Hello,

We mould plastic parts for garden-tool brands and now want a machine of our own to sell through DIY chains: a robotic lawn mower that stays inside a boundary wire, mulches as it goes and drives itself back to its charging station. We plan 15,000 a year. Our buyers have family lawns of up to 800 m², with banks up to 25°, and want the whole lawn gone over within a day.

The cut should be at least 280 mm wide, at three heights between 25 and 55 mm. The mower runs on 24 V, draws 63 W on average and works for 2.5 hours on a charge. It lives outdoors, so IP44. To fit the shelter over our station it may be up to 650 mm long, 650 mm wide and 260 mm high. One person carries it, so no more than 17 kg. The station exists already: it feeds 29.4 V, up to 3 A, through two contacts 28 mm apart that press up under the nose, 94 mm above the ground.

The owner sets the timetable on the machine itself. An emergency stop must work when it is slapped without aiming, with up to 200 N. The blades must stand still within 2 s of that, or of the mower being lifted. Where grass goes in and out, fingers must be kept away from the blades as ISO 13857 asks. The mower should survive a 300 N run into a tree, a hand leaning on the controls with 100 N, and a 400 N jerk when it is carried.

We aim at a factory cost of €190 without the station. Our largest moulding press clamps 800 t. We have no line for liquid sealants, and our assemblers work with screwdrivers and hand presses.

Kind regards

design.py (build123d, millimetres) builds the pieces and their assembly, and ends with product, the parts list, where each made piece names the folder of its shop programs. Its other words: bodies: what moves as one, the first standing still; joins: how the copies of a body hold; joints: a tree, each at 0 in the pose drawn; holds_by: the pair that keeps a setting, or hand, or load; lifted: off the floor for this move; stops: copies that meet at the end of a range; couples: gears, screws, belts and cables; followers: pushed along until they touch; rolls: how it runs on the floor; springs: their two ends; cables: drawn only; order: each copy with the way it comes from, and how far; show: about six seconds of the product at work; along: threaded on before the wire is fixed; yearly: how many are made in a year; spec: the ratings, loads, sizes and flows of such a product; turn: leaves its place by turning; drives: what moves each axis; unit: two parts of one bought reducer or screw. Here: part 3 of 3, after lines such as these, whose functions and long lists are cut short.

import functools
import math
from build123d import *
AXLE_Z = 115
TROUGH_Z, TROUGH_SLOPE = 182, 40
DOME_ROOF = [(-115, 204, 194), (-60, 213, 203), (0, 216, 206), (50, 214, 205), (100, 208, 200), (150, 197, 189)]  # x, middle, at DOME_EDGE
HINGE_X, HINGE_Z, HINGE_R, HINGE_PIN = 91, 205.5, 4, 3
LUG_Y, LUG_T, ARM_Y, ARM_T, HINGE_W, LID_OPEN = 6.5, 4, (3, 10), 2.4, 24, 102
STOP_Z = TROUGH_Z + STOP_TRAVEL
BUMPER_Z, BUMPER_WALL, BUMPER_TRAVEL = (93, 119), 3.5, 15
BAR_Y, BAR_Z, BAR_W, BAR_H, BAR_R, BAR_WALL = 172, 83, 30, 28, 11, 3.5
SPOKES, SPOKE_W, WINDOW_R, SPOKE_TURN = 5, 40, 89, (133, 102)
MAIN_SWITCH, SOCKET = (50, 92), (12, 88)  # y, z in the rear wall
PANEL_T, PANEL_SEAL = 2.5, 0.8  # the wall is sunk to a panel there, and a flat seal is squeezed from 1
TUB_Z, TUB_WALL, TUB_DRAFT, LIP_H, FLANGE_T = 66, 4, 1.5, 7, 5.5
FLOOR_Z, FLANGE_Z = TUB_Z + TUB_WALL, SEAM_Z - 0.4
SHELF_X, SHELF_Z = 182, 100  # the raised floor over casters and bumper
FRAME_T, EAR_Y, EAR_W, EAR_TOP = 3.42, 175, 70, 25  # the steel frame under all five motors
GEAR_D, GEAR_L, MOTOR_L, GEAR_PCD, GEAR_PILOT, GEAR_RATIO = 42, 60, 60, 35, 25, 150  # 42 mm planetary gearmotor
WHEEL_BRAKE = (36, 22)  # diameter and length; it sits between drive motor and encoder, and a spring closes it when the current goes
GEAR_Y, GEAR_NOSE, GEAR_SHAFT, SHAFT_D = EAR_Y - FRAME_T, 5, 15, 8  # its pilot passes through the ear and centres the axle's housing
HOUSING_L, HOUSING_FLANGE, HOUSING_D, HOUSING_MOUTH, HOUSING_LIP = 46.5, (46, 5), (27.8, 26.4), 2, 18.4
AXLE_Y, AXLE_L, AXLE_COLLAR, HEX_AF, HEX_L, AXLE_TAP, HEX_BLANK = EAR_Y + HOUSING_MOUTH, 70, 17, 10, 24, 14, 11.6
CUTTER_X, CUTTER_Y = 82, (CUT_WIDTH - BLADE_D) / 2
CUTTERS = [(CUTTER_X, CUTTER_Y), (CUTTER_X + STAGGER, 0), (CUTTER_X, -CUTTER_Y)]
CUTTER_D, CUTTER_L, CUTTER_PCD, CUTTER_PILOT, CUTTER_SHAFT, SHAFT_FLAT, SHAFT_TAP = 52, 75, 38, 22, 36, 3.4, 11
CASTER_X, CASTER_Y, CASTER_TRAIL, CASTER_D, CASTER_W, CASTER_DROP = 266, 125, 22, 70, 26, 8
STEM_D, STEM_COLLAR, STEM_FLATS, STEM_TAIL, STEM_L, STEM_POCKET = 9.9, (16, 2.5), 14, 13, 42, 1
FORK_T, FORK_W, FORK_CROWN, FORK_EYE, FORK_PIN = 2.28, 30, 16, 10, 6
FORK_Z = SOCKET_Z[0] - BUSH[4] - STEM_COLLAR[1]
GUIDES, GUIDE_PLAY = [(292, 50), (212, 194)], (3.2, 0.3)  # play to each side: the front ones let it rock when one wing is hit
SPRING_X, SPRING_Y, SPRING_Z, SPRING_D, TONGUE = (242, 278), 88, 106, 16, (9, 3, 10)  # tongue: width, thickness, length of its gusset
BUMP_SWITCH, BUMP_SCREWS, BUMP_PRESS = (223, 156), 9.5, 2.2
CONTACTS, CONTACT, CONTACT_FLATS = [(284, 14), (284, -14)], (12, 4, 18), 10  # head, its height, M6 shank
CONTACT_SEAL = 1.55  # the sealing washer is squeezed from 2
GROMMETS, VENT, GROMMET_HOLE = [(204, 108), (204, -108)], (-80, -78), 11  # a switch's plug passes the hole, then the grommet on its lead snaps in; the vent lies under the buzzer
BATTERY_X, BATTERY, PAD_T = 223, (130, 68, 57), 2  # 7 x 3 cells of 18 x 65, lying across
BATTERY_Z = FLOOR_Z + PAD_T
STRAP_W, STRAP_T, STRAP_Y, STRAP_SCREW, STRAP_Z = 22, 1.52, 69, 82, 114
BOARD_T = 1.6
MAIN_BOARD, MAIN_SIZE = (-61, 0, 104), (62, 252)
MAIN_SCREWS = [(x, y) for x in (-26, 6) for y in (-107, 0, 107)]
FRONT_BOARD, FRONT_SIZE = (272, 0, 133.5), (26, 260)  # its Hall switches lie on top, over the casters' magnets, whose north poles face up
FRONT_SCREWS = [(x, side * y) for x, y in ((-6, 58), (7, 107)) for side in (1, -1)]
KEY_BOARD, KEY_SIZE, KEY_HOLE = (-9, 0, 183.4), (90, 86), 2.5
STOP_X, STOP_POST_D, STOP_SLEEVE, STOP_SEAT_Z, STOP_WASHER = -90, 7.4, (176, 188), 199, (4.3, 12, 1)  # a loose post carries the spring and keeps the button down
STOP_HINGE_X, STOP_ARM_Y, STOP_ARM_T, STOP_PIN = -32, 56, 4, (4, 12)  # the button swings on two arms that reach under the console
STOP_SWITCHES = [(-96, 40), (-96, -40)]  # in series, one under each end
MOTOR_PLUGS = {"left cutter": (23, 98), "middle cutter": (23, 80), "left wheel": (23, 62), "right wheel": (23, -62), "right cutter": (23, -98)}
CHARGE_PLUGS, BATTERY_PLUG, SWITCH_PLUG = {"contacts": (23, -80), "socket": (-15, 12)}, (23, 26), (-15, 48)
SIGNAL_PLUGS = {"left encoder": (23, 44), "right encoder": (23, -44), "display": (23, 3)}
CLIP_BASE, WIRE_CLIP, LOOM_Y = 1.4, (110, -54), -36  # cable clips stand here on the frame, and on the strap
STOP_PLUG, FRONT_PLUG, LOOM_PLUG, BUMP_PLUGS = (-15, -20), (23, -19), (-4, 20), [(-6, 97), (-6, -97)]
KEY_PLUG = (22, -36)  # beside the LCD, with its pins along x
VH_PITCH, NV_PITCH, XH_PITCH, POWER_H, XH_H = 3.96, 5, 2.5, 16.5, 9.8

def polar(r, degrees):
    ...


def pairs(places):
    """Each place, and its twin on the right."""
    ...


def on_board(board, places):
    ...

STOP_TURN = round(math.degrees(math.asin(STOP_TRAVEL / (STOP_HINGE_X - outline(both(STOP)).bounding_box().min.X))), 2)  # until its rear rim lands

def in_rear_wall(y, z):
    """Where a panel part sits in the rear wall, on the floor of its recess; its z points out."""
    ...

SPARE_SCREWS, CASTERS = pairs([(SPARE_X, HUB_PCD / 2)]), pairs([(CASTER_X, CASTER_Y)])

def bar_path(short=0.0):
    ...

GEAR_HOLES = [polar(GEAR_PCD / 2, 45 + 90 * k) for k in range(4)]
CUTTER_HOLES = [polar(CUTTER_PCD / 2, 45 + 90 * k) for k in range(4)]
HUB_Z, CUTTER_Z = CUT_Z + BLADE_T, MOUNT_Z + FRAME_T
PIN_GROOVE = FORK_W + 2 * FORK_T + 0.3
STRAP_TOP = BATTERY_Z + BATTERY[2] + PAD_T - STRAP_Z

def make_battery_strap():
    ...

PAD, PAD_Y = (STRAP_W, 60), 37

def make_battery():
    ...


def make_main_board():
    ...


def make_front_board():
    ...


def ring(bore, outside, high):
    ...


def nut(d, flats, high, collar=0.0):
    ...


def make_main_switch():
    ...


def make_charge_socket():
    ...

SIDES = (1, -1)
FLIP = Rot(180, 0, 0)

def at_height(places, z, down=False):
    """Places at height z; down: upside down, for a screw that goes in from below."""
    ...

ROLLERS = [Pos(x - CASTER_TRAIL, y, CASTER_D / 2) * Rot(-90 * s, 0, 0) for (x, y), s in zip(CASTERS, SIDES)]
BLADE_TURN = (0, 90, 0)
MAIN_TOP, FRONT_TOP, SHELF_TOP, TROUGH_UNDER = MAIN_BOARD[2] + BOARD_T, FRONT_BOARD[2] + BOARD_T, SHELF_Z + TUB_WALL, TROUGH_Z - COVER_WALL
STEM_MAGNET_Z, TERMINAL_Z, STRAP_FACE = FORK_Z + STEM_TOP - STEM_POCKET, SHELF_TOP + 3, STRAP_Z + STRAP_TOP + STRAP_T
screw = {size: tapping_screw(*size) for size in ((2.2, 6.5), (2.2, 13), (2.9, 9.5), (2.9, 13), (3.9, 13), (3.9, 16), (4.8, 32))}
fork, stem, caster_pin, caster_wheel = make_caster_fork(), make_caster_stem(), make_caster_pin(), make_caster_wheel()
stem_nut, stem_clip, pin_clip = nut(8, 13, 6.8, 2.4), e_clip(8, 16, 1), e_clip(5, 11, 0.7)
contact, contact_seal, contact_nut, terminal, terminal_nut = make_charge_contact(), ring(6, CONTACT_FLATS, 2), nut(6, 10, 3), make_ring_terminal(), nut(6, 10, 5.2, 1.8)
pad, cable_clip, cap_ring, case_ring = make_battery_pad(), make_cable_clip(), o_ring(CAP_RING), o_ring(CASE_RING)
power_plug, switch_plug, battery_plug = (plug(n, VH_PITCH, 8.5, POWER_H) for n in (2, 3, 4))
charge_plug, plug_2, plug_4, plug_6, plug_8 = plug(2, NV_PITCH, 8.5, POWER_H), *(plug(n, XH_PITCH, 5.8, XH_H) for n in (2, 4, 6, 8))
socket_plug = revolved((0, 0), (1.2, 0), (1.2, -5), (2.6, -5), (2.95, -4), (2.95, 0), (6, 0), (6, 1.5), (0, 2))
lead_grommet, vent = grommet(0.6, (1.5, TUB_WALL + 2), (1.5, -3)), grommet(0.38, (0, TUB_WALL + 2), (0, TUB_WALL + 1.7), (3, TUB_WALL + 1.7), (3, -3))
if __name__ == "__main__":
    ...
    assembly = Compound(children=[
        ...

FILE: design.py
        *[at * fork for at in at_height(CASTERS, FORK_Z)],  # Caster fork
        *[at * stem_nut for at in at_height(CASTERS, FORK_Z - FORK_T, True)],  # Stem nut
        *[at * caster_wheel for at in ROLLERS],  # Caster wheel
        *[at * Pos(0, 0, -FORK_W / 2 - FORK_T) * caster_pin for at in ROLLERS],  # Caster pin
        *[at * Pos(0, 0, PIN_GROOVE - FORK_W / 2 - FORK_T) * pin_clip for at in ROLLERS],  # Pin clip
        Pos(BATTERY_X, 0, BATTERY_Z) * Rot(0, 0, 90) * make_battery(),  # Battery-1
        *[at * pad for at in (*(Pos(BATTERY_X, s * PAD_Y, FLOOR_Z) * Rot(0, 0, 90) for s in SIDES), Pos(BATTERY_X, 0, STRAP_Z + STRAP_TOP - 3))],  # Battery pad
        Pos(BATTERY_X, 0, STRAP_Z) * make_battery_strap(),  # Battery strap-1
        *[at * screw[3.9, 13] for at in at_height(pairs([(BATTERY_X, STRAP_SCREW)]), STRAP_Z + STRAP_T)],  # Strap screw
        *[at * contact for at in at_height(CONTACTS, SHELF_Z - CONTACT_SEAL)],  # Charge contact
        *[at * contact_seal for at in at_height(CONTACTS, SHELF_Z - CONTACT_SEAL)],  # Contact seal
        *[at * contact_nut for at in at_height(CONTACTS, SHELF_TOP)],  # Contact nut
        *[at * Rot(0, 0, -90 * s) * terminal for at, s in zip(at_height(CONTACTS, TERMINAL_Z), SIDES)],  # Ring terminal
        *[at * terminal_nut for at in at_height(CONTACTS, TERMINAL_Z + 0.8)],  # Terminal nut
        *[at * lead_grommet for at in at_height(GROMMETS, SHELF_TOP, True)],  # Grommet
        Pos(*VENT, TUB_Z) * vent,  # Vent-1
        *[at * cable_clip for at in (Pos(*WIRE_CLIP, CUTTER_Z), Pos(BATTERY_X, LOOM_Y, STRAP_FACE))],  # Cable clip
        in_rear_wall(*MAIN_SWITCH) * Pos(0, 0, PANEL_SEAL) * make_main_switch(),  # Main switch-1
        in_rear_wall(*MAIN_SWITCH) * ring(20, 23, 1),  # Main switch seal-1
        in_rear_wall(*SOCKET) * Pos(0, 0, PANEL_SEAL) * make_charge_socket(),  # Charge socket-1
        in_rear_wall(*SOCKET) * ring(8, 11, 1),  # Socket seal-1
        in_rear_wall(*SOCKET) * Pos(0, 0, -PANEL_T - 4) * nut(8, 13, 4),  # Socket nut-1
        in_rear_wall(*SOCKET) * Pos(0, 0, PANEL_SEAL + 2) * socket_plug,  # Socket plug-1
        Pos(*MAIN_BOARD) * make_main_board(),  # Main board-1
        Pos(*FRONT_BOARD) * make_front_board(),  # Front board-1
        *[at * screw[2.9, 9.5] for at in at_height(on_board(MAIN_BOARD, MAIN_SCREWS), MAIN_TOP) + at_height(on_board(FRONT_BOARD, FRONT_SCREWS), FRONT_TOP)],  # Board screw
        *[at * power_plug for at in at_height(on_board(MAIN_BOARD, MOTOR_PLUGS.values()), MAIN_TOP)],  # Power plug
        *[at * charge_plug for at in at_height(on_board(MAIN_BOARD, CHARGE_PLUGS.values()), MAIN_TOP)],  # Charge plug
        Pos(*MAIN_BOARD) * Pos(*BATTERY_PLUG, BOARD_T) * battery_plug,  # Battery plug-1
        Pos(*MAIN_BOARD) * Pos(*SWITCH_PLUG, BOARD_T) * switch_plug,  # Main switch plug-1
        *[at * plug_6 for at in at_height(on_board(MAIN_BOARD, SIGNAL_PLUGS.values())[:2], MAIN_TOP)],  # Encoder plug
        *[at * plug_4 for at in at_height(on_board(MAIN_BOARD, SIGNAL_PLUGS.values())[2:], MAIN_TOP) + [Pos(*KEY_BOARD) * Pos(*KEY_PLUG) * Rot(0, 0, 90) * FLIP]],  # Signal plug
        *[at * plug_2 for at in at_height(on_board(MAIN_BOARD, [STOP_PLUG]), MAIN_TOP) + at_height(on_board(FRONT_BOARD, BUMP_PLUGS), FRONT_TOP)],  # Switch plug
        *[at * plug_8 for at in at_height(on_board(MAIN_BOARD, [FRONT_PLUG]), MAIN_TOP) + at_height(on_board(FRONT_BOARD, [LOOM_PLUG]), FRONT_TOP)],  # Loom plug
    ])


# ---------------------------------------------------------------- product
def copies(name, *numbers):
    return [f"{name}-{k}" for k in numbers]


def first(name, count):
    return copies(name, *range(1, count + 1))


UP, DOWN, RINGS = [0, 0, 1], [0, 0, -1], ("outer", "inner")
POLES, LOOM_Z = ["red rubber", "black rubber"], STRAP_FACE + CLIP_BASE + 2.4


def put(names, way, travel=60):
    return {"put": [names] if isinstance(names, str) else names, "from": list(way), "travel": travel}


def cable(d, finish, *corners):
    """A lead through corners, bent at a little over three diameters."""
    points, r, through = [Vector(p) for p in corners], 3.3 * d, []
    ways = [(b - a).normalized() for a, b in zip(points, points[1:])]
    for at, u, v in zip(points[1:], ways, ways[1:]):
        turn = math.acos(u.dot(v))
        through += [(at - u * r * math.tan(turn / 2), u), (at + (v - u).normalized() * (r / math.cos(turn / 2) - r), (u + v).normalized()), (at + v * r * math.tan(turn / 2), v)]
    through = [(points[0], ways[0]), *through, (points[-1], ways[-1])]
    return {"d": d, "finish": finish, "through": [["chassis", [round(c, 2) for c in p], [round(c, 3) for c in way]] for p, way in through]}


def twin(d, finishes, apart, *corners):
    """Two wires side by side, each moved off the corners by apart."""
    return [cable(d, finish, *(Vector(p) + Vector(apart) * s for p in corners)) for s, finish in zip(SIDES, finishes)]


def rising(board, place, high, z):
    """From the top of a plug straight up to z."""
    (x, y), = on_board(board, [place])
    return (x, y, board[2] + BOARD_T + high), (x, y, z)


def power(place, z, aside=0.0):
    return rising(MAIN_BOARD, (place[0], place[1] + aside), POWER_H, z)


def signal(place, z):
    return rising(MAIN_BOARD, place, XH_H, z)


def rear_leads(place, deep, header, pitch, finishes):
    tail = (in_rear_wall(*place) * Pos(0, 0, PANEL_SEAL - deep)).position
    start, top = power(header, 141)
    return twin(2.4, finishes, (0, pitch / 2, 0), start, top, (tail.X, tail.Y, 141), (tail.X, tail.Y, tail.Z + 1))

def side_leads(s, name):
    motor_y, encoder_y, cutter = s * (GEAR_Y - GEAR_L - MOTOR_L + 8), s * (GEAR_Y - GEAR_L - MOTOR_L - 5), (CUTTER_X - CUTTER_D / 2, s * CUTTER_Y, 146)
    x, y, z = BUMP_SWITCH[0] - 5.5, s * (BUMP_SWITCH[1] - 10), SHELF_Z - 3.25
    return [
        cable(4, "red rubber", *power(MOTOR_PLUGS[f"{name} wheel"], 153), (0, motor_y, 153), (0, motor_y, AXLE_Z + GEAR_D / 2)),
        cable(3, "yellow rubber", *signal(SIGNAL_PLUGS[f"{name} encoder"], 147), (0, encoder_y, 147), (0, encoder_y, AXLE_Z + WHEEL_BRAKE[0] / 2)),
        cable(4, "blue rubber", *power(MOTOR_PLUGS[f"{name} cutter"], cutter[2]), cutter),
        cable(3, "yellow rubber", (x, y, z), (x, y - s * 9, z), (x - 4, y - s * 23, 86), (*GROMMETS[s < 0], 86), (*GROMMETS[s < 0], 158), *rising(FRONT_BOARD, BUMP_PLUGS[s < 0], XH_H, 158)[::-1]),
    ]


def contact_lead(s):
    """Through the clip on the frame and round the battery's right end; the left one runs on over both studs."""
    (x, y), (clip_x, clip_y), high, low = CONTACTS[s < 0], WIRE_CLIP, 123 + 1.3 * s, TERMINAL_Z + 2.2
    start, top = power(CHARGE_PLUGS["contacts"], 142 + 1.3 * s)
    run = [start, top, (15, top[1], top[2]), (50, clip_y, top[2]), *((clip_x + u, clip_y, CUTTER_Z + CLIP_BASE + 2.4) for u in (-22, 24)), (165, clip_y - 6, high), (190, -77, high), (x, -77, high)]
    end = [(x, y + 34, high), (x, y + 34, low)] if s > 0 else [(x, y - 46, high), (x, y - 28, low)]
    return cable(2.2, POLES[s < 0], *((u, v + 2 * s, w) for u, v, w in run), *end, (x, y + s * 17, low))


def stop_leads():
    """The two stop switches in series, on a loop long enough to lay the cover beside the tub."""
    (x, y), z, tail = STOP_SWITCHES[0], 146, TROUGH_Z + PANEL_SEAL - 22
    loop = [*signal(STOP_PLUG, z), (-50, -8, z), (110, -8, z), (110, -24, z), (-10, -24, z), (-45, -32, z)]
    ends = {1: [(x + 2.5, -31, z + 0.5), (x + 2.5, y, z + 0.5), (x + 2.5, y, tail)], -1: [(x + 2.5, -y, z - 0.5), (x + 2.5, -y, tail)]}
    return [*(cable(1.6, "orange rubber", *(Vector(p) + Vector(0.9, 0.9, 0.5) * s for p in loop), *ends[s]) for s in SIDES),
            cable(1.6, "orange rubber", (x - 2.5, y, tail), (x - 2.5, y, z), (x - 2.5, -y, z), (x - 2.5, -y, tail))]


def drive_groups(k, s):
    """Each bearing is pressed onto the bare axle by its inner ring; the axle then slides into its housing."""
    out, back, (x, z) = (0, s, 0), (0, -s, 0), polar(1, SPOKE_TURN[k - 1])
    return [
        {"group": f"axle {k}", "steps": [
            {"put": copies("Axle", k)}, put([f"Inboard bearing {name} ring-{k}" for name in RINGS], back, 20), put([f"Bearing {name} ring-{k}" for name in RINGS], out, 45)]},
        {"group": f"housing {k}", "steps": [{"put": copies("Axle housing", k)}, put(f"@axle {k}", back, 80), put(f"Circlip-{k}", back, 20), put(f"Axle seal-{k}", out, 40)]},
        {"group": f"gearmotor {k}", "steps": [
            {"put": [f"{name}-{k}" for name in ("Gearbox", "Gearbox output", "Drive motor", "Drive rotor", "Wheel brake", "Encoder")]}, put(f"Cross pin-{k}", (x, 0, z), 25)]},
    ]


def drive_steps(k, s):
    out = (0, s, 0)
    return [{"put": [f"@gearmotor {k}"], "path": [[0, -20 * s, 0], [0, 0, 70]]}, put(f"@housing {k}", out, 30),
            put(copies("Gearbox screw", *range(4 * k - 3, 4 * k + 1)), out, 90), put(f"Axle sleeve-{k}", out, 70)]


def caster_unit(k, s):
    return [
        {"group": f"caster {k}", "steps": [
            {"put": copies("Caster fork", k)}, put(f"Caster stem-{k}", UP, 20), put(f"Stem nut-{k}", DOWN, 60), put(f"Caster wheel-{k}", DOWN, 70),
            put(f"Caster pin-{k}", (0, -s, 0), 45), put(f"Pin clip-{k}", (-1, 0, 0), 15), put(f"Magnet-{4 + k}", UP, 10)]},
        put(f"@caster {k}", DOWN, 80),
        put(f"Stem clip-{k}", (-1, 0, 0), 14),
        put(f"Sealing cap-{1 + k}", UP, 40),
    ]


def tapped(places, d, pitch, z0, z1, male=False):
    return [{"male": male, "d": d, "pitch": pitch, "from": [x, y, z0], "to": [x, y, z1]} for x, y in places]


def made(folder, material, finish, **more):
    return {"folder": folder, "material": material, "finish": finish, **more}


def bought(name, finish, material, grams, **more):
    return {"bought": name, "finish": finish, "material": material, "grams": grams, **more}


MATT, GLOSS, BLACK = "#2b2d2f plastic", "#101113 plastic", "#1a1b1d plastic"
GEARMOTOR = "planetary gearbox 150:1, 42 mm, with DC motor 24 V 30 W 4200 rpm, Hall encoder and power-off brake 0.06 N m 5 W"
CUTTER_MOTOR = "DC motor 24 V 30 W 4000 rpm, 52 mm, ball bearings, shaft seal in its pilot"
BUMP = "sealed microswitch V4 with lever and lead, IP67, 30 V 0.1 A"
STOPPER = "sealed push switch 12 mm, normally closed, 36 V 2 A"
LOCKED = "stainless with locking patch"
NAMES, CUTTER_NAMES = ("left", "right"), ("left cutter", "middle cutter", "right cutter")
MAIN_PLUGS = [*first("Power plug", 5), *first("Charge plug", 2), "Battery plug-1", "Main switch plug-1", *first("Encoder plug", 2), "Signal plug-1", "Switch plug-1", "Loom plug-1"]
FRONT_PLUGS = [*copies("Switch plug", 2, 3), "Loom plug-2"]
GRIP_X = round((bar_path() @ 0.5).X)
REAR_WAY = {place: list(Plane(in_rear_wall(*place)).z_dir) for place in (MAIN_SWITCH, SOCKET)}

product = {
    "name": "Robotic lawn mower",
    "yearly": 15000,
    "pieces": {
        "Tub": made("tub", "PP-GF30", BLACK),
        "Cover": made("cover", "ASA", MATT),
        "Console": made("console", "ASA", BLACK),
        "Console gasket": made("console_gasket", "foam", "black foam"),
        "Overlay": made("overlay", "PET", "#6f7780 plastic"),
        "Window": made("window", "PC", "clear"),
        "Key mat": made("key_mat", "silicone", "#d9dde0 plastic"),
        "Lid": made("lid", "ASA", GLOSS),
        "Front cap": made("front_cap", "ASA", GLOSS),
        "Stop button": made("stop_button", "ASA", "#d92b27 plastic"),
        "Stop spring": made("stop_spring", "stainless steel 304", "stainless steel"),
        "Bumper": made("bumper", "ASA", MATT),
        "Bumper spring": made("bumper_spring", "stainless steel 304", "stainless steel"),
        "Upper bar": made("upper_bar", "PA6-GF30", GLOSS),
        "Lower bar": made("lower_bar", "PA6-GF30", GLOSS),
        "Wheel": made("wheel", "PA6-GF30", BLACK),
        "Hub cap": made("hub_cap", "PP", BLACK),
        "Axle": made("axle", "stainless steel 303", "stainless steel", threads=tapped([(0, 0)], 6, 1, AXLE_L, AXLE_L - AXLE_TAP)),
        "Axle housing": made("axle_housing", "aluminium A380", "aluminium"),
        "Axle sleeve": made("axle_sleeve", "rubber EPDM", "black rubber"),
        "Motor frame": made("motor_frame", "galvanised steel DX51D", "zinc steel"),
        "Blade hub": made("blade_hub", "aluminium 6061-T6", "aluminium"),
        "Blade": made("blade", "stainless steel 420", "stainless steel"),
        "Cranked blade": made("cranked_blade", "stainless steel 420", "stainless steel"),
        "Blade guard": made("blade_guard", "PP-GF30", BLACK),
        "Caster fork": made("caster_fork", "steel DC01", "zinc steel"),
        "Caster stem": made("caster_stem", "stainless steel 304", "stainless steel", threads=tapped([(0, 0)], 8, 1.25, -STEM_TAIL, -1.5, True)),
        "Caster pin": made("caster_pin", "stainless steel 304", "stainless steel"),
        "Caster wheel": made("caster_wheel", "PA6", BLACK),
        "Battery strap": made("battery_strap", "galvanised steel DX51D", "zinc steel"),
        "Battery pad": made("battery_pad", "foam", "black foam"),
        "Charge contact": made("charge_contact", "brass C260", "nickel", threads=tapped([(0, 0)], 6, 1, 1.5, CONTACT[2], True)),
        "Main board": made("main_board", "FR4", "green plastic"),
        "Front board": made("front_board", "FR4", "green plastic"),
        "Display board": made("display_board", "FR4", "green plastic"),
        "Gearbox": bought(GEARMOTOR, "steel", "steel", 270, threads=tapped(GEAR_HOLES, 4, 0.7, 0, -11)),
        "Gearbox output": bought(GEARMOTOR, "steel", "steel", 200),
        "Drive motor": bought(GEARMOTOR, "zinc steel", "steel", 240),
        "Drive rotor": bought(GEARMOTOR, "copper", "steel", 130),
        "Wheel brake": bought(GEARMOTOR, "zinc steel", "steel", 110),
        "Encoder": bought(GEARMOTOR, "black plastic", "PA6", 20),
        "Cutter motor": bought(CUTTER_MOTOR, "zinc steel", "steel", 380, threads=tapped(CUTTER_HOLES, 4, 0.7, 0, 9)),
        "Cutter rotor": bought(CUTTER_MOTOR, "steel", "steel", 220, threads=tapped([(0, 0)], 4, 0.7, -CUTTER_SHAFT, SHAFT_TAP - CUTTER_SHAFT)),
        "Battery": bought("lithium-ion pack 24 V 6.6 Ah, 7S3P, with protection board and thermistor", "blue plastic", "PVC", 1090),
        "Display": bought("LCD module 128 x 64, 5 V, I2C", "#7f8c72 plastic", "glass", 14),
        "Main switch": bought("sealed round rocker switch 20 mm, 30 V 10 A, snap-in", "black plastic", "PA6", 7),
        "Charge socket": bought("DC panel socket 5.5 x 2.1, 30 V 5 A, M8 x 1, with 2.8 push-on tabs", "black plastic", "PA6", 3, threads=tapped([(0, 0)], 8, 1, 0, -8, True)),
        "Socket plug": bought("rubber dust plug for a DC socket", "black rubber", "rubber EPDM", 0.4),
        "Stop switch": bought(STOPPER, "black plastic", "PA6", 5, threads=tapped([(0, 0)], 12, 0.75, 0, -13, True)),
        "Stop plunger": bought(STOPPER, "red plastic", "PA6", 1),
        "Bump switch": bought(BUMP, "black plastic", "PBT-GF30", 3),
        "Bump plunger": bought(BUMP, "red plastic", "acetal (POM)", 0.1),
        "Power plug": bought("JST VH connector, 2 poles, 10 A, header and plug", "white plastic", "PA6", 1.5),
        "Main switch plug": bought("JST VH connector, 3 ways with the middle pin left out, 10 A, header and plug", "white plastic", "PA6", 2),
        "Battery plug": bought("JST VH connector, 4 poles, 10 A, header and plug", "white plastic", "PA6", 3),
        "Charge plug": bought("JST NV connector, 2 poles, 10 A, header and plug", "white plastic", "PA6", 2),
        "Encoder plug": bought("JST XH connector, 6 poles, header and plug", "white plastic", "PA6", 1.2),
        "Signal plug": bought("JST XH connector, 4 poles, header and plug", "white plastic", "PA6", 0.8),
        "Switch plug": bought("JST XH connector, 2 poles, header and plug", "white plastic", "PA6", 0.5),
        "Loom plug": bought("JST XH connector, 8 poles, header and plug", "white plastic", "PA6", 1.5),
        "Ring terminal": bought("crimp ring terminal M6", "tin", "copper", 1.5),
        "Front seal": bought("closed-cell EPDM sponge cord 3.3 x 3.3, 910 long", "black foam", "foam", 6.5),
        "Rear seal": bought("closed-cell EPDM sponge cord 3.3 x 3.3, 560 long", "black foam", "foam", 4),
        "Label": bought("self-adhesive vinyl warning label 70 x 38", "#e6dc5a plastic", "PVC", 0.6),
        "Axle seal": bought("shaft lip seal 12 x 21 x 4 NBR", "black rubber", "rubber NBR", 2),
        **{f"{bearing} {name} ring": bought(f"sealed ball bearing {size}", "steel", "bearing steel 100Cr6", grams) for name, grams in zip(RINGS, (4, 3))
           for bearing, size in (("Bearing", "6801-2RS, 12 x 21 x 5"), ("Inboard bearing", "6802-2RS, 15 x 24 x 5"))},
        "Circlip": bought("circlip for a bore of 24, DIN 472, 24 x 1.2", "blackened steel", "spring steel", 1.6),
        "Sealing cap": bought("push-on cap EPDM, bore 20, 24 deep", "black rubber", "rubber EPDM", 4.5),
        **{name: bought(f"sealing washer {size} EPDM", "black rubber", "rubber EPDM", 0.1) for name, size in (
            ("Contact seal", "6 x 10 x 2"), ("Stop switch seal", "12 x 16 x 1"), ("Main switch seal", "20 x 23 x 1"), ("Socket seal", "8 x 11 x 1"))},
        "Grommet": bought("sealing grommet for a lead of 3, hole 11, wall 4", "black rubber", "rubber EPDM", 1),
        "Vent": bought("snap-in membrane vent IP66, hole 11, wall 4", "black rubber", "rubber EPDM", 0.8),
        "Cable clip": bought("self-adhesive cable clip 16 x 16", "white plastic", "PA6", 0.6),
        "Cross pin": bought("coiled spring pin ISO 8748, 3 x 14", "blackened steel", "spring steel", 0.6),
        "Caster bush": bought("sintered bronze flanged bush 10 x 14 x 12", "bronze", "sintered bronze", 8),
        "Guide washer": bought("fender washer 4.3 x 20 x 1.25, stainless", "stainless steel", "stainless steel 304", 3),
        "Stop washer": bought("large washer ISO 7093, 4.3 x 12 x 1, stainless", "stainless steel", "stainless steel 304", 0.8),
        **{name: {"bought": size} for size, names in {
            "MAGNET 8x3": ["Magnet"], "ORING 3x1.5": ["Cap seal"], "ORING 4x1.5": ["Case seal"], "ORING 14x2.5": ["Cutter seal"],
            "TAPPING 3.9x16 stainless": ["Case screw", "Spare blade screw"], "TAPPING 3.9x13 stainless": ["Guide screw", "Bar screw", "Frame screw", "Guard screw", "Strap screw"], "TAPPING 4.8x32 stainless": ["Bar bolt"],
            "TAPPING 2.9x13": ["Console screw"], "TAPPING 2.9x9.5": ["Board screw"], "TAPPING 2.2x6.5": ["Display screw"], "TAPPING 2.2x13 stainless": ["Switch screw"],
            f"ISO4762 M4x16 {LOCKED}": ["Gearbox screw"], f"ISO4762 M4x10 {LOCKED}": ["Motor screw"], f"ISO7380 M4x8 {LOCKED}": ["Blade screw"], f"ISO7380 M4x16 {LOCKED}": ["Hub screw"],
            f"ISO7380 M6x16 {LOCKED}": ["Wheel screw"], f"ISO4026 M4x10 {LOCKED}": ["Set screw"], "ISO7040 M8 stainless": ["Stem nut"],
            "ISO4035 M6": ["Contact nut"], "ISO7040 M6": ["Terminal nut"], "ISO4035 M8x1": ["Socket nut"], "ISO4035 M12x0.75": ["Stop switch nut"]}.items() for name in names},
        **{name: {"bought": size, "finish": "stainless steel"} for name, size in (
            ("Hinge pin", "ISO2338 3x24"), ("Wheel washer", "ISO7089 M6"), ("Stem clip", "DIN6799 8"), ("Pin clip", "DIN6799 5"))},
    },
    "bodies": {
        "chassis": ["Tub-1"],
        **{f"{side} wheel": [f"{name}-{k}" for name in ("Wheel", "Hub cap", "Wheel washer", "Wheel screw", "Axle", "Cross pin", "Gearbox output", "Bearing inner ring", "Inboard bearing inner ring")]
           for k, side in enumerate(NAMES, 1)},
        **{f"{side} rotor": copies("Drive rotor", k) for k, side in enumerate(NAMES, 1)},
        **{body: [f"{name}-{k}" for name in ("Cutter rotor", "Blade hub", "Hub screw", "Set screw", "Blade")] + copies("Blade screw", 2 * k - 1, 2 * k) for k, body in enumerate(CUTTER_NAMES, 1)},
        **{f"{side} caster": [f"{name}-{k}" for name in ("Caster stem", "Caster fork", "Stem nut", "Stem clip", "Caster pin", "Pin clip")] + copies("Magnet", 4 + k) for k, side in enumerate(NAMES, 1)},
        **{f"{side} roller": copies("Caster wheel", k) for k, side in enumerate(NAMES, 1)},
        **{f"{side} plunger": copies("Bump plunger", k) for k, side in enumerate(NAMES, 1)},
        "bumper": ["Bumper-1"],
        "lid": ["Lid-1", *first("Magnet", 2)],
        "stop button": ["Stop button-1", "Stop washer-1", "Guide screw-5"],
        **{f"{side} stop plunger": copies("Stop plunger", k) for k, side in enumerate(NAMES, 1)},
    },
    "joins": [
        *[[f"{a}-{k}", f"{b}-{k}", how] for k in (1, 2) for a, b, how in (
            ("Bearing inner ring", "Axle", "press"), ("Inboard bearing inner ring", "Axle", "press"), ("Circlip", "Axle housing", "snap"), ("Axle seal", "Axle housing", "press"), ("Cross pin", "Gearbox output", "press"),
            ("Caster pin", "Caster fork", "press"), ("Hub cap", "Wheel", "snap"), ("Stem clip", "Caster stem", "snap"), ("Pin clip", "Caster pin", "snap"))],
        *[[name, "Tub-1", "press"] for name in ["Front seal-1", "Rear seal-1", *copies("Sealing cap", 2, 3), *first("Caster bush", 4)]],
        ["Sealing cap-1", "Cover-1", "press"], ["Socket plug-1", "Charge socket-1", "press"],
        *[[f"Magnet-{n}", holder, "glue"] for n, holder in enumerate(["Lid-1"] * 2 + ["Console-1"] * 2 + first("Caster stem", 2), 1)],
        ["Overlay-1", "Console-1", "glue"], ["Window-1", "Console-1", "glue"], ["Label-1", "Tub-1", "glue"], *[[name, "Battery-1", "glue"] for name in first("Battery pad", 3)],
        ["Cable clip-1", "Motor frame-1", "glue"], ["Cable clip-2", "Battery strap-1", "glue"],
        *[[name, "Tub-1", "snap"] for name in ("Grommet-1", "Grommet-2", "Vent-1", "Main switch-1")],
        *[[name, "Main board-1", "solder"] for name in MAIN_PLUGS],
        *[[name, "Front board-1", "solder"] for name in FRONT_PLUGS],
        *[[name, "Display board-1", "solder"] for name in ("Signal plug-2", "Display-1")],
    ],
    "joints": [
        *[joint for s, side in zip(SIDES, NAMES) for joint in (
            {"name": f"{side} wheel", "type": "hinge", "on": "chassis", "moves": f"{side} wheel", "at": [0, s * (EAR_Y + HOUSING_L / 2), AXLE_Z], "axis": [0, 1, 0]},
            {"name": f"{side} rotor", "type": "hinge", "on": "chassis", "moves": f"{side} rotor", "at": [0, s * (GEAR_Y - GEAR_L), AXLE_Z], "axis": [0, 1, 0]},
            {"name": f"{side} caster", "type": "turn-slide", "on": "chassis", "moves": f"{side} caster", "at": [CASTER_X, s * CASTER_Y, SHELF_Z], "axis": DOWN,
             "range": {"slide": [0, CASTER_DROP], "turn": [-180, 180]}, "lifted": True, "holds_by": "load"},  # it swivels without end, and drops by its weight when the mower is lifted
            {"name": f"{side} roller", "type": "hinge", "on": f"{side} caster", "moves": f"{side} roller", "at": [CASTER_X - CASTER_TRAIL, s * CASTER_Y, CASTER_D / 2], "axis": [0, 1, 0]},
            {"name": f"{side} plunger", "type": "slide", "on": "chassis", "moves": f"{side} plunger", "at": [BUMP_SWITCH[0] - 8, s * BUMP_SWITCH[1], SHELF_Z - 3.25], "axis": [-1, 0, 0], "range": [-0.8, BUMP_PRESS]},
            {"name": f"{side} stop plunger", "type": "slide", "on": "chassis", "moves": f"{side} stop plunger", "at": [*STOP_SWITCHES[s < 0], TROUGH_Z + 3], "axis": DOWN, "range": [0, 4]})],
        *[{"name": name, "type": "hinge", "on": "chassis", "moves": name, "at": [x, y, CUTTER_Z], "axis": UP} for name, (x, y) in zip(CUTTER_NAMES, CUTTERS)],
        {"name": "bumper", "type": "slide", "on": "chassis", "moves": "bumper", "at": [GUIDES[0][0], 0, SPRING_Z], "axis": [-1, 0, 0], "range": [0, BUMPER_TRAVEL]},  # it also rocks by 2 degrees when one wing is hit
        {"name": "lid", "type": "hinge", "on": "chassis", "moves": "lid", "at": [HINGE_X, 0, HINGE_Z], "axis": [0, 1, 0], "range": [0, LID_OPEN], "holds_by": "hand"},  # the magnets hold it shut, and its weight holds it open
        {"name": "stop button", "type": "hinge", "on": "chassis", "moves": "stop button", "at": [STOP_HINGE_X, 0, STOP_Z], "axis": [0, -1, 0], "range": [0, STOP_TURN]},
    ],
    "stops": [
        {"joint": "bumper", "at": 0, "between": ["Bumper-1", "Tub-1"]}, {"joint": "bumper", "at": BUMPER_TRAVEL, "between": ["Bumper-1", "Tub-1"]},
        {"joint": "lid", "at": 0, "between": ["Lid-1", "Console-1"]}, {"joint": "lid", "at": LID_OPEN, "between": ["Lid-1", "Console-1"]},
        {"joint": "stop button", "at": 0, "between": ["Stop washer-1", "Cover-1"]}, {"joint": "stop button", "at": STOP_TURN, "between": ["Stop button-1", "Cover-1"]},
        *[stop for k, side in enumerate(NAMES, 1) for stop in (
            {"joint": f"{side} caster.slide", "at": 0, "between": [f"Caster stem-{k}", f"Caster bush-{k}"]},
            {"joint": f"{side} caster.slide", "at": CASTER_DROP, "between": [f"Stem clip-{k}", f"Caster bush-{k + 2}"]})],
    ],
    "couples": [{"follows": f"{side} rotor", "drive": f"{side} wheel", "ratio": GEAR_RATIO, "between": [f"Drive rotor-{k}", f"Gearbox output-{k}"], "unit": True} for k, side in enumerate(NAMES, 1)],
    "followers": [follower for k, side in enumerate(NAMES, 1) for follower in (
        {"joint": f"{side} stop plunger", "between": [f"Stop plunger-{k}", "Stop button-1"], "toward": -1}, {"joint": f"{side} plunger", "between": [f"Bump plunger-{k}", "Bumper-1"], "toward": 1})],
    "springs": [{"copy": "Stop spring-1", "from": ["chassis", [STOP_X, 0, TROUGH_Z]], "to": ["stop button", [STOP_X, 0, STOP_SEAT_Z]]},
                *[{"copy": f"Bumper spring-{k}", "from": ["chassis", [SPRING_X[0], s * SPRING_Y, SPRING_Z]], "to": ["bumper", [SPRING_X[1], s * SPRING_Y, SPRING_Z]]} for k, s in enumerate(SIDES, 1)]],
    # Wheels: 0.06 N m x 150 x 0.7 at 28 rpm, which is 20 m/min. Cutters: 30 W at 4000 rpm. The peaks are those of the bridges' 2 A, at 0.045 N m per A.
    "drives": [*[{"joint": f"{side} wheel", "by": [f"Drive motor-{k}", f"Drive rotor-{k}"], "rated": 6, "peak": 8.5, "speed": 168, "brake": True} for k, side in enumerate(NAMES, 1)],
               *[{"joint": name, "by": [f"Cutter motor-{k}", f"Cutter rotor-{k}"], "rated": 0.07, "peak": 0.085, "speed": 24000, "brake": False} for k, name in enumerate(CUTTER_NAMES, 1)]],
    "rolls": {"along": [1, 0, 0], "wheels": [wheel for k, side in enumerate(NAMES, 1) for wheel in ([f"{side} wheel", f"Wheel-{k}"], [f"{side} roller", f"Caster wheel-{k}"])]},
    # Rails. BAT: the pack, 21 to 29.4 V, through a 10 A fuse and the main switch; 2.6 A mean, 10 A with every drive at its limit.
    # VM: BAT through relay K1, whose coil current runs through both stop switches, so the button cuts all five drives; a latch keeps K1 off until U1 arms it anew.
    # K1's back contact ties VM to a 2.7 ohm resistor: with no supply and no software the blades stop in about 1.5 s, from 2.5 A each, and a pushed mower can't raise VM.
    # +5V: converter U2, 0.2 A. +3V3: a regulator for the gyro and accelerometer, which drops K1 when the mower is tipped or picked up by its bar. A coin cell keeps the clock.
    # CHARGE: nose contacts or rear socket, 29.4 V 3 A, through a diode each, a shunt and a switch; U1 reads both inputs, the current and the pack's thermistor (white lead, in the pack's plug).
    # Wheel motors: bridges U3 and U4, 2 A limit, red leads of 2 x 0.5 mm2. Their encoders: inputs of U1, yellow leads.
    # Wheel brakes: two more wires in the encoders' leads. Their coils are fed like K1's, through both stop switches and the latch, so they close whenever K1 drops.
    # U1 opens them at full voltage, 5 W each, and then holds them at 12 V with 1.25 W each.
    # Cutting motors: bridges U5 to U7, 2 A limit, blue leads of 2 x 0.5 mm2. They have no mechanical brakes, and there is no fan.
    # Boundary coils, lift sensors and the bumper switches (yellow): front board, and its grey loom to U1.
    # Keys, display and lamp: display board, by its grey lead, which has a service loop. Stop switches: orange wires.
    "cables": [
        *side_leads(1, "left"), *side_leads(-1, "right"), *map(contact_lead, SIDES), *stop_leads(),
        cable(4, "blue rubber", *power(MOTOR_PLUGS["middle cutter"], 143), (15, 80, 143), (50, 58, 143), (CUTTERS[1][0] - 42, 56, 143), (CUTTERS[1][0] - 0.6 * CUTTER_D / 2, 0.8 * CUTTER_D / 2, 143)),
        *twin(2.8, POLES, (0, VH_PITCH / 2, 0), *power(BATTERY_PLUG, 148, -VH_PITCH), (120, 38, 148), (BATTERY_X - 23, 38, 148), (BATTERY_X - 23, 38, BATTERY_Z + BATTERY[2])),
        cable(2.4, "white rubber", *power(BATTERY_PLUG, 148, VH_PITCH), (120, 48, 148), (BATTERY_X - 23, 48, 148), (BATTERY_X - 23, 48, BATTERY_Z + BATTERY[2])),
        *rear_leads(MAIN_SWITCH, 20, SWITCH_PLUG, 2 * VH_PITCH, POLES[:1] * 2), *rear_leads(SOCKET, 17, CHARGE_PLUGS["socket"], NV_PITCH, POLES),
        cable(4.5, "grey rubber", *signal(FRONT_PLUG, LOOM_Z), (20, FRONT_PLUG[1], LOOM_Z), (70, LOOM_Y, LOOM_Z), (BATTERY_X + 21, LOOM_Y, LOOM_Z), (BATTERY_X + 29, -8, 160),
              *rising(FRONT_BOARD, LOOM_PLUG, XH_H, 160)[::-1]),
        cable(4, "grey rubber", *signal(SIGNAL_PLUGS["display"], 131), *((x, SIGNAL_PLUGS["display"][1], z) for x, z in ((0, 131), (25, 98), (112, 98), (112, 127), (45, 127), (45, 157), (105, 157))),
              (105, KEY_PLUG[1], 157), *((KEY_BOARD[0] + KEY_PLUG[0], KEY_PLUG[1], z) for z in (157, KEY_BOARD[2] - XH_H))),
    ],
    "order": [
        {"put": ["Tub-1"]},
        put(first("Cutter seal", 3), UP, 110), put(first("Caster bush", 2), DOWN, 40), put(copies("Caster bush", 3, 4), UP, 70), put("Vent-1", UP, 100),
        *drive_groups(1, 1), *drive_groups(2, -1),
        {"group": "motors", "steps": [
            {"put": ["Motor frame-1"]}, *drive_steps(1, 1), *drive_steps(2, -1),
            *[put([f"Cutter motor-{k}", f"Cutter rotor-{k}"], UP, 110) for k in (1, 2, 3)], put(first("Motor screw", 12), DOWN, 55)]},
        put("@motors", UP, 130), put(first("Frame screw", 12), UP, 110),
        put(first("Blade hub", 3), DOWN, 30), put(first("Hub screw", 3), DOWN, 30), *[put(f"Set screw-{k}", (*polar(1, turn + 90), 0), 15) for k, turn in enumerate(BLADE_TURN, 1)],
        put(first("Contact seal", 2), DOWN, 80), put(first("Charge contact", 2), DOWN, 90), *[put(first(name, 2), UP, 70) for name in ("Contact nut", "Ring terminal", "Terminal nut")],
        put(first("Bumper spring", 2), DOWN, 90), put("Bumper-1", DOWN, 110), put(first("Guide washer", 4), DOWN, 80), put(first("Guide screw", 4), DOWN, 80),
        *[{"put": [f"Bump switch-{k}", f"Bump plunger-{k}"], "path": [[3, 0, 0], [0, 0, -80]]} for k in (1, 2)], put(first("Switch screw", 4), DOWN, 80), put(first("Grommet", 2), DOWN, 80),
        put("Blade guard-1", DOWN, 60), put(first("Guard screw", 6), DOWN, 60), put(first("Blade", 3), DOWN, 30), put(first("Blade screw", 6), DOWN, 30),
        *[put(name, DOWN, 40) for name in first("Cranked blade", 3)], put(first("Spare blade screw", 2), DOWN, 50),
        *caster_unit(1, 1), *caster_unit(2, -1),
        *[put(name, REAR_WAY[MAIN_SWITCH], 35) for name in ("Main switch seal-1", "Main switch-1")],
        *[put(name, REAR_WAY[SOCKET], 25) for name in ("Socket seal-1", "Charge socket-1", "Socket plug-1")], put("Socket nut-1", [-c for c in REAR_WAY[SOCKET]], 22),
        put(first("Battery pad", 2), UP, 110), put("Battery-1", UP, 110), put("Battery pad-3", UP), put("Battery strap-1", UP, 80), put(first("Strap screw", 2), UP, 90), put(first("Cable clip", 2), UP, 90),
        {"group": "main board", "steps": [{"put": ["Main board-1"]}, put(MAIN_PLUGS, UP, 10)]},
        {"group": "front board", "steps": [{"put": ["Front board-1"]}, put(FRONT_PLUGS, UP, 10)]},
        put("@main board", UP, 80), put("@front board", UP), put(first("Board screw", 10), UP, 80),
        {"group": "display", "steps": [{"put": ["Display board-1"]}, put("Display-1", UP, 10), put("Signal plug-2", DOWN, 10)]},
        {"group": "lid", "steps": [{"put": ["Lid-1"]}, put(first("Magnet", 2), DOWN, 20)]},
        {"group": "console", "steps": [
            {"put": ["Console-1"]}, put(copies("Magnet", 3, 4), UP, 25), put("Window-1", UP, 25), put("Overlay-1", UP, 25), put("Key mat-1", DOWN, 20), put("@display", DOWN, 20),
            put(first("Display screw", 6), DOWN, 25), put("@lid", UP, 40), put("Hinge pin-1", (0, 1, 0), 30)]},
        {"group": "top", "steps": [
            {"put": ["Cover-1"]}, put(first("Stop switch seal", 2), UP, 30), *[put([f"Stop switch-{k}", f"Stop plunger-{k}"], UP, 50) for k in (1, 2)], put(first("Stop switch nut", 2), DOWN, 65),
            put("Stop spring-1", UP, 40), put("Stop button-1", UP, 50), *[put(name, DOWN, 75) for name in ("Stop washer-1", "Guide screw-5", "Sealing cap-1")],
            put(["Console gasket-1", *first("Cap seal", 2)], UP, 40), put("@console", UP, 50), put("Front cap-1", UP, 40), put(first("Console screw", 10), DOWN, 75)]},
        put(["Front seal-1", "Rear seal-1", *first("Case seal", 12)], UP), put("@top", UP, 70), put(first("Case screw", 12), DOWN, 150),
        put("Label-1", (-0.98, 0.2, 0), 15),
        {"group": "bar", "steps": [{"put": ["Lower bar-1"]}, put("Upper bar-1", UP, 20), put(first("Bar screw", 4), DOWN, 30)]},
        put("@bar", DOWN, 100), put(first("Bar bolt", 4), DOWN, 110),
        *[put(f"{name}-{k}", (0, s, 0), 80) for k, s in enumerate(SIDES, 1) for name in ("Wheel", "Wheel washer", "Wheel screw", "Hub cap")],
    ],
    "show": [
        {"move": {"lid": LID_OPEN}, "seconds": 0.8},
        {"move": {"lid": 0}, "seconds": 0.6},
        {"move": {"roll": 600, **dict.fromkeys(CUTTER_NAMES, 2160)}, "seconds": 2, "steady": True},
        {"move": {"bumper": BUMPER_TRAVEL}, "seconds": 0.3},
        {"move": {"bumper": 0, "left caster.turn": 180, "right caster.turn": -180}, "seconds": 0.5},
        {"move": {"roll": 250, **dict.fromkeys(CUTTER_NAMES, 3600)}, "seconds": 1.3, "steady": True},
        {"move": {"stop button": STOP_TURN}, "seconds": 0.3},
        {"move": {"stop button": 0}, "seconds": 0.3},
    ],
    "spec": {"size": [580, 590, 230], "grams": 15200, "volts": 24, "watts": 63, "ip": 44, "run_hours": 2.5,
             # A slap on the button, a crash at full speed, a hand on the lid; the mower hangs by its bar with a jerk, or lifts off at its own weight.
             "loads": [{"joint": "stop button", "newtons": 200}, {"joint": "bumper", "newtons": 300}, {"on": "Lid-1", "newtons": 100, "way": DOWN, "at": [0, 0, DOME_ROOF[2][1]]},
                       {"on": "Upper bar-1", "newtons": 400, "way": [-1, 0, 0], "at": [GRIP_X + BAR_W / 2, 0, BAR_Z]}, {"on": "Lower bar-1", "newtons": 150, "way": UP, "at": [GRIP_X, 0, BAR_Z - BAR_H / 2]}]},
}
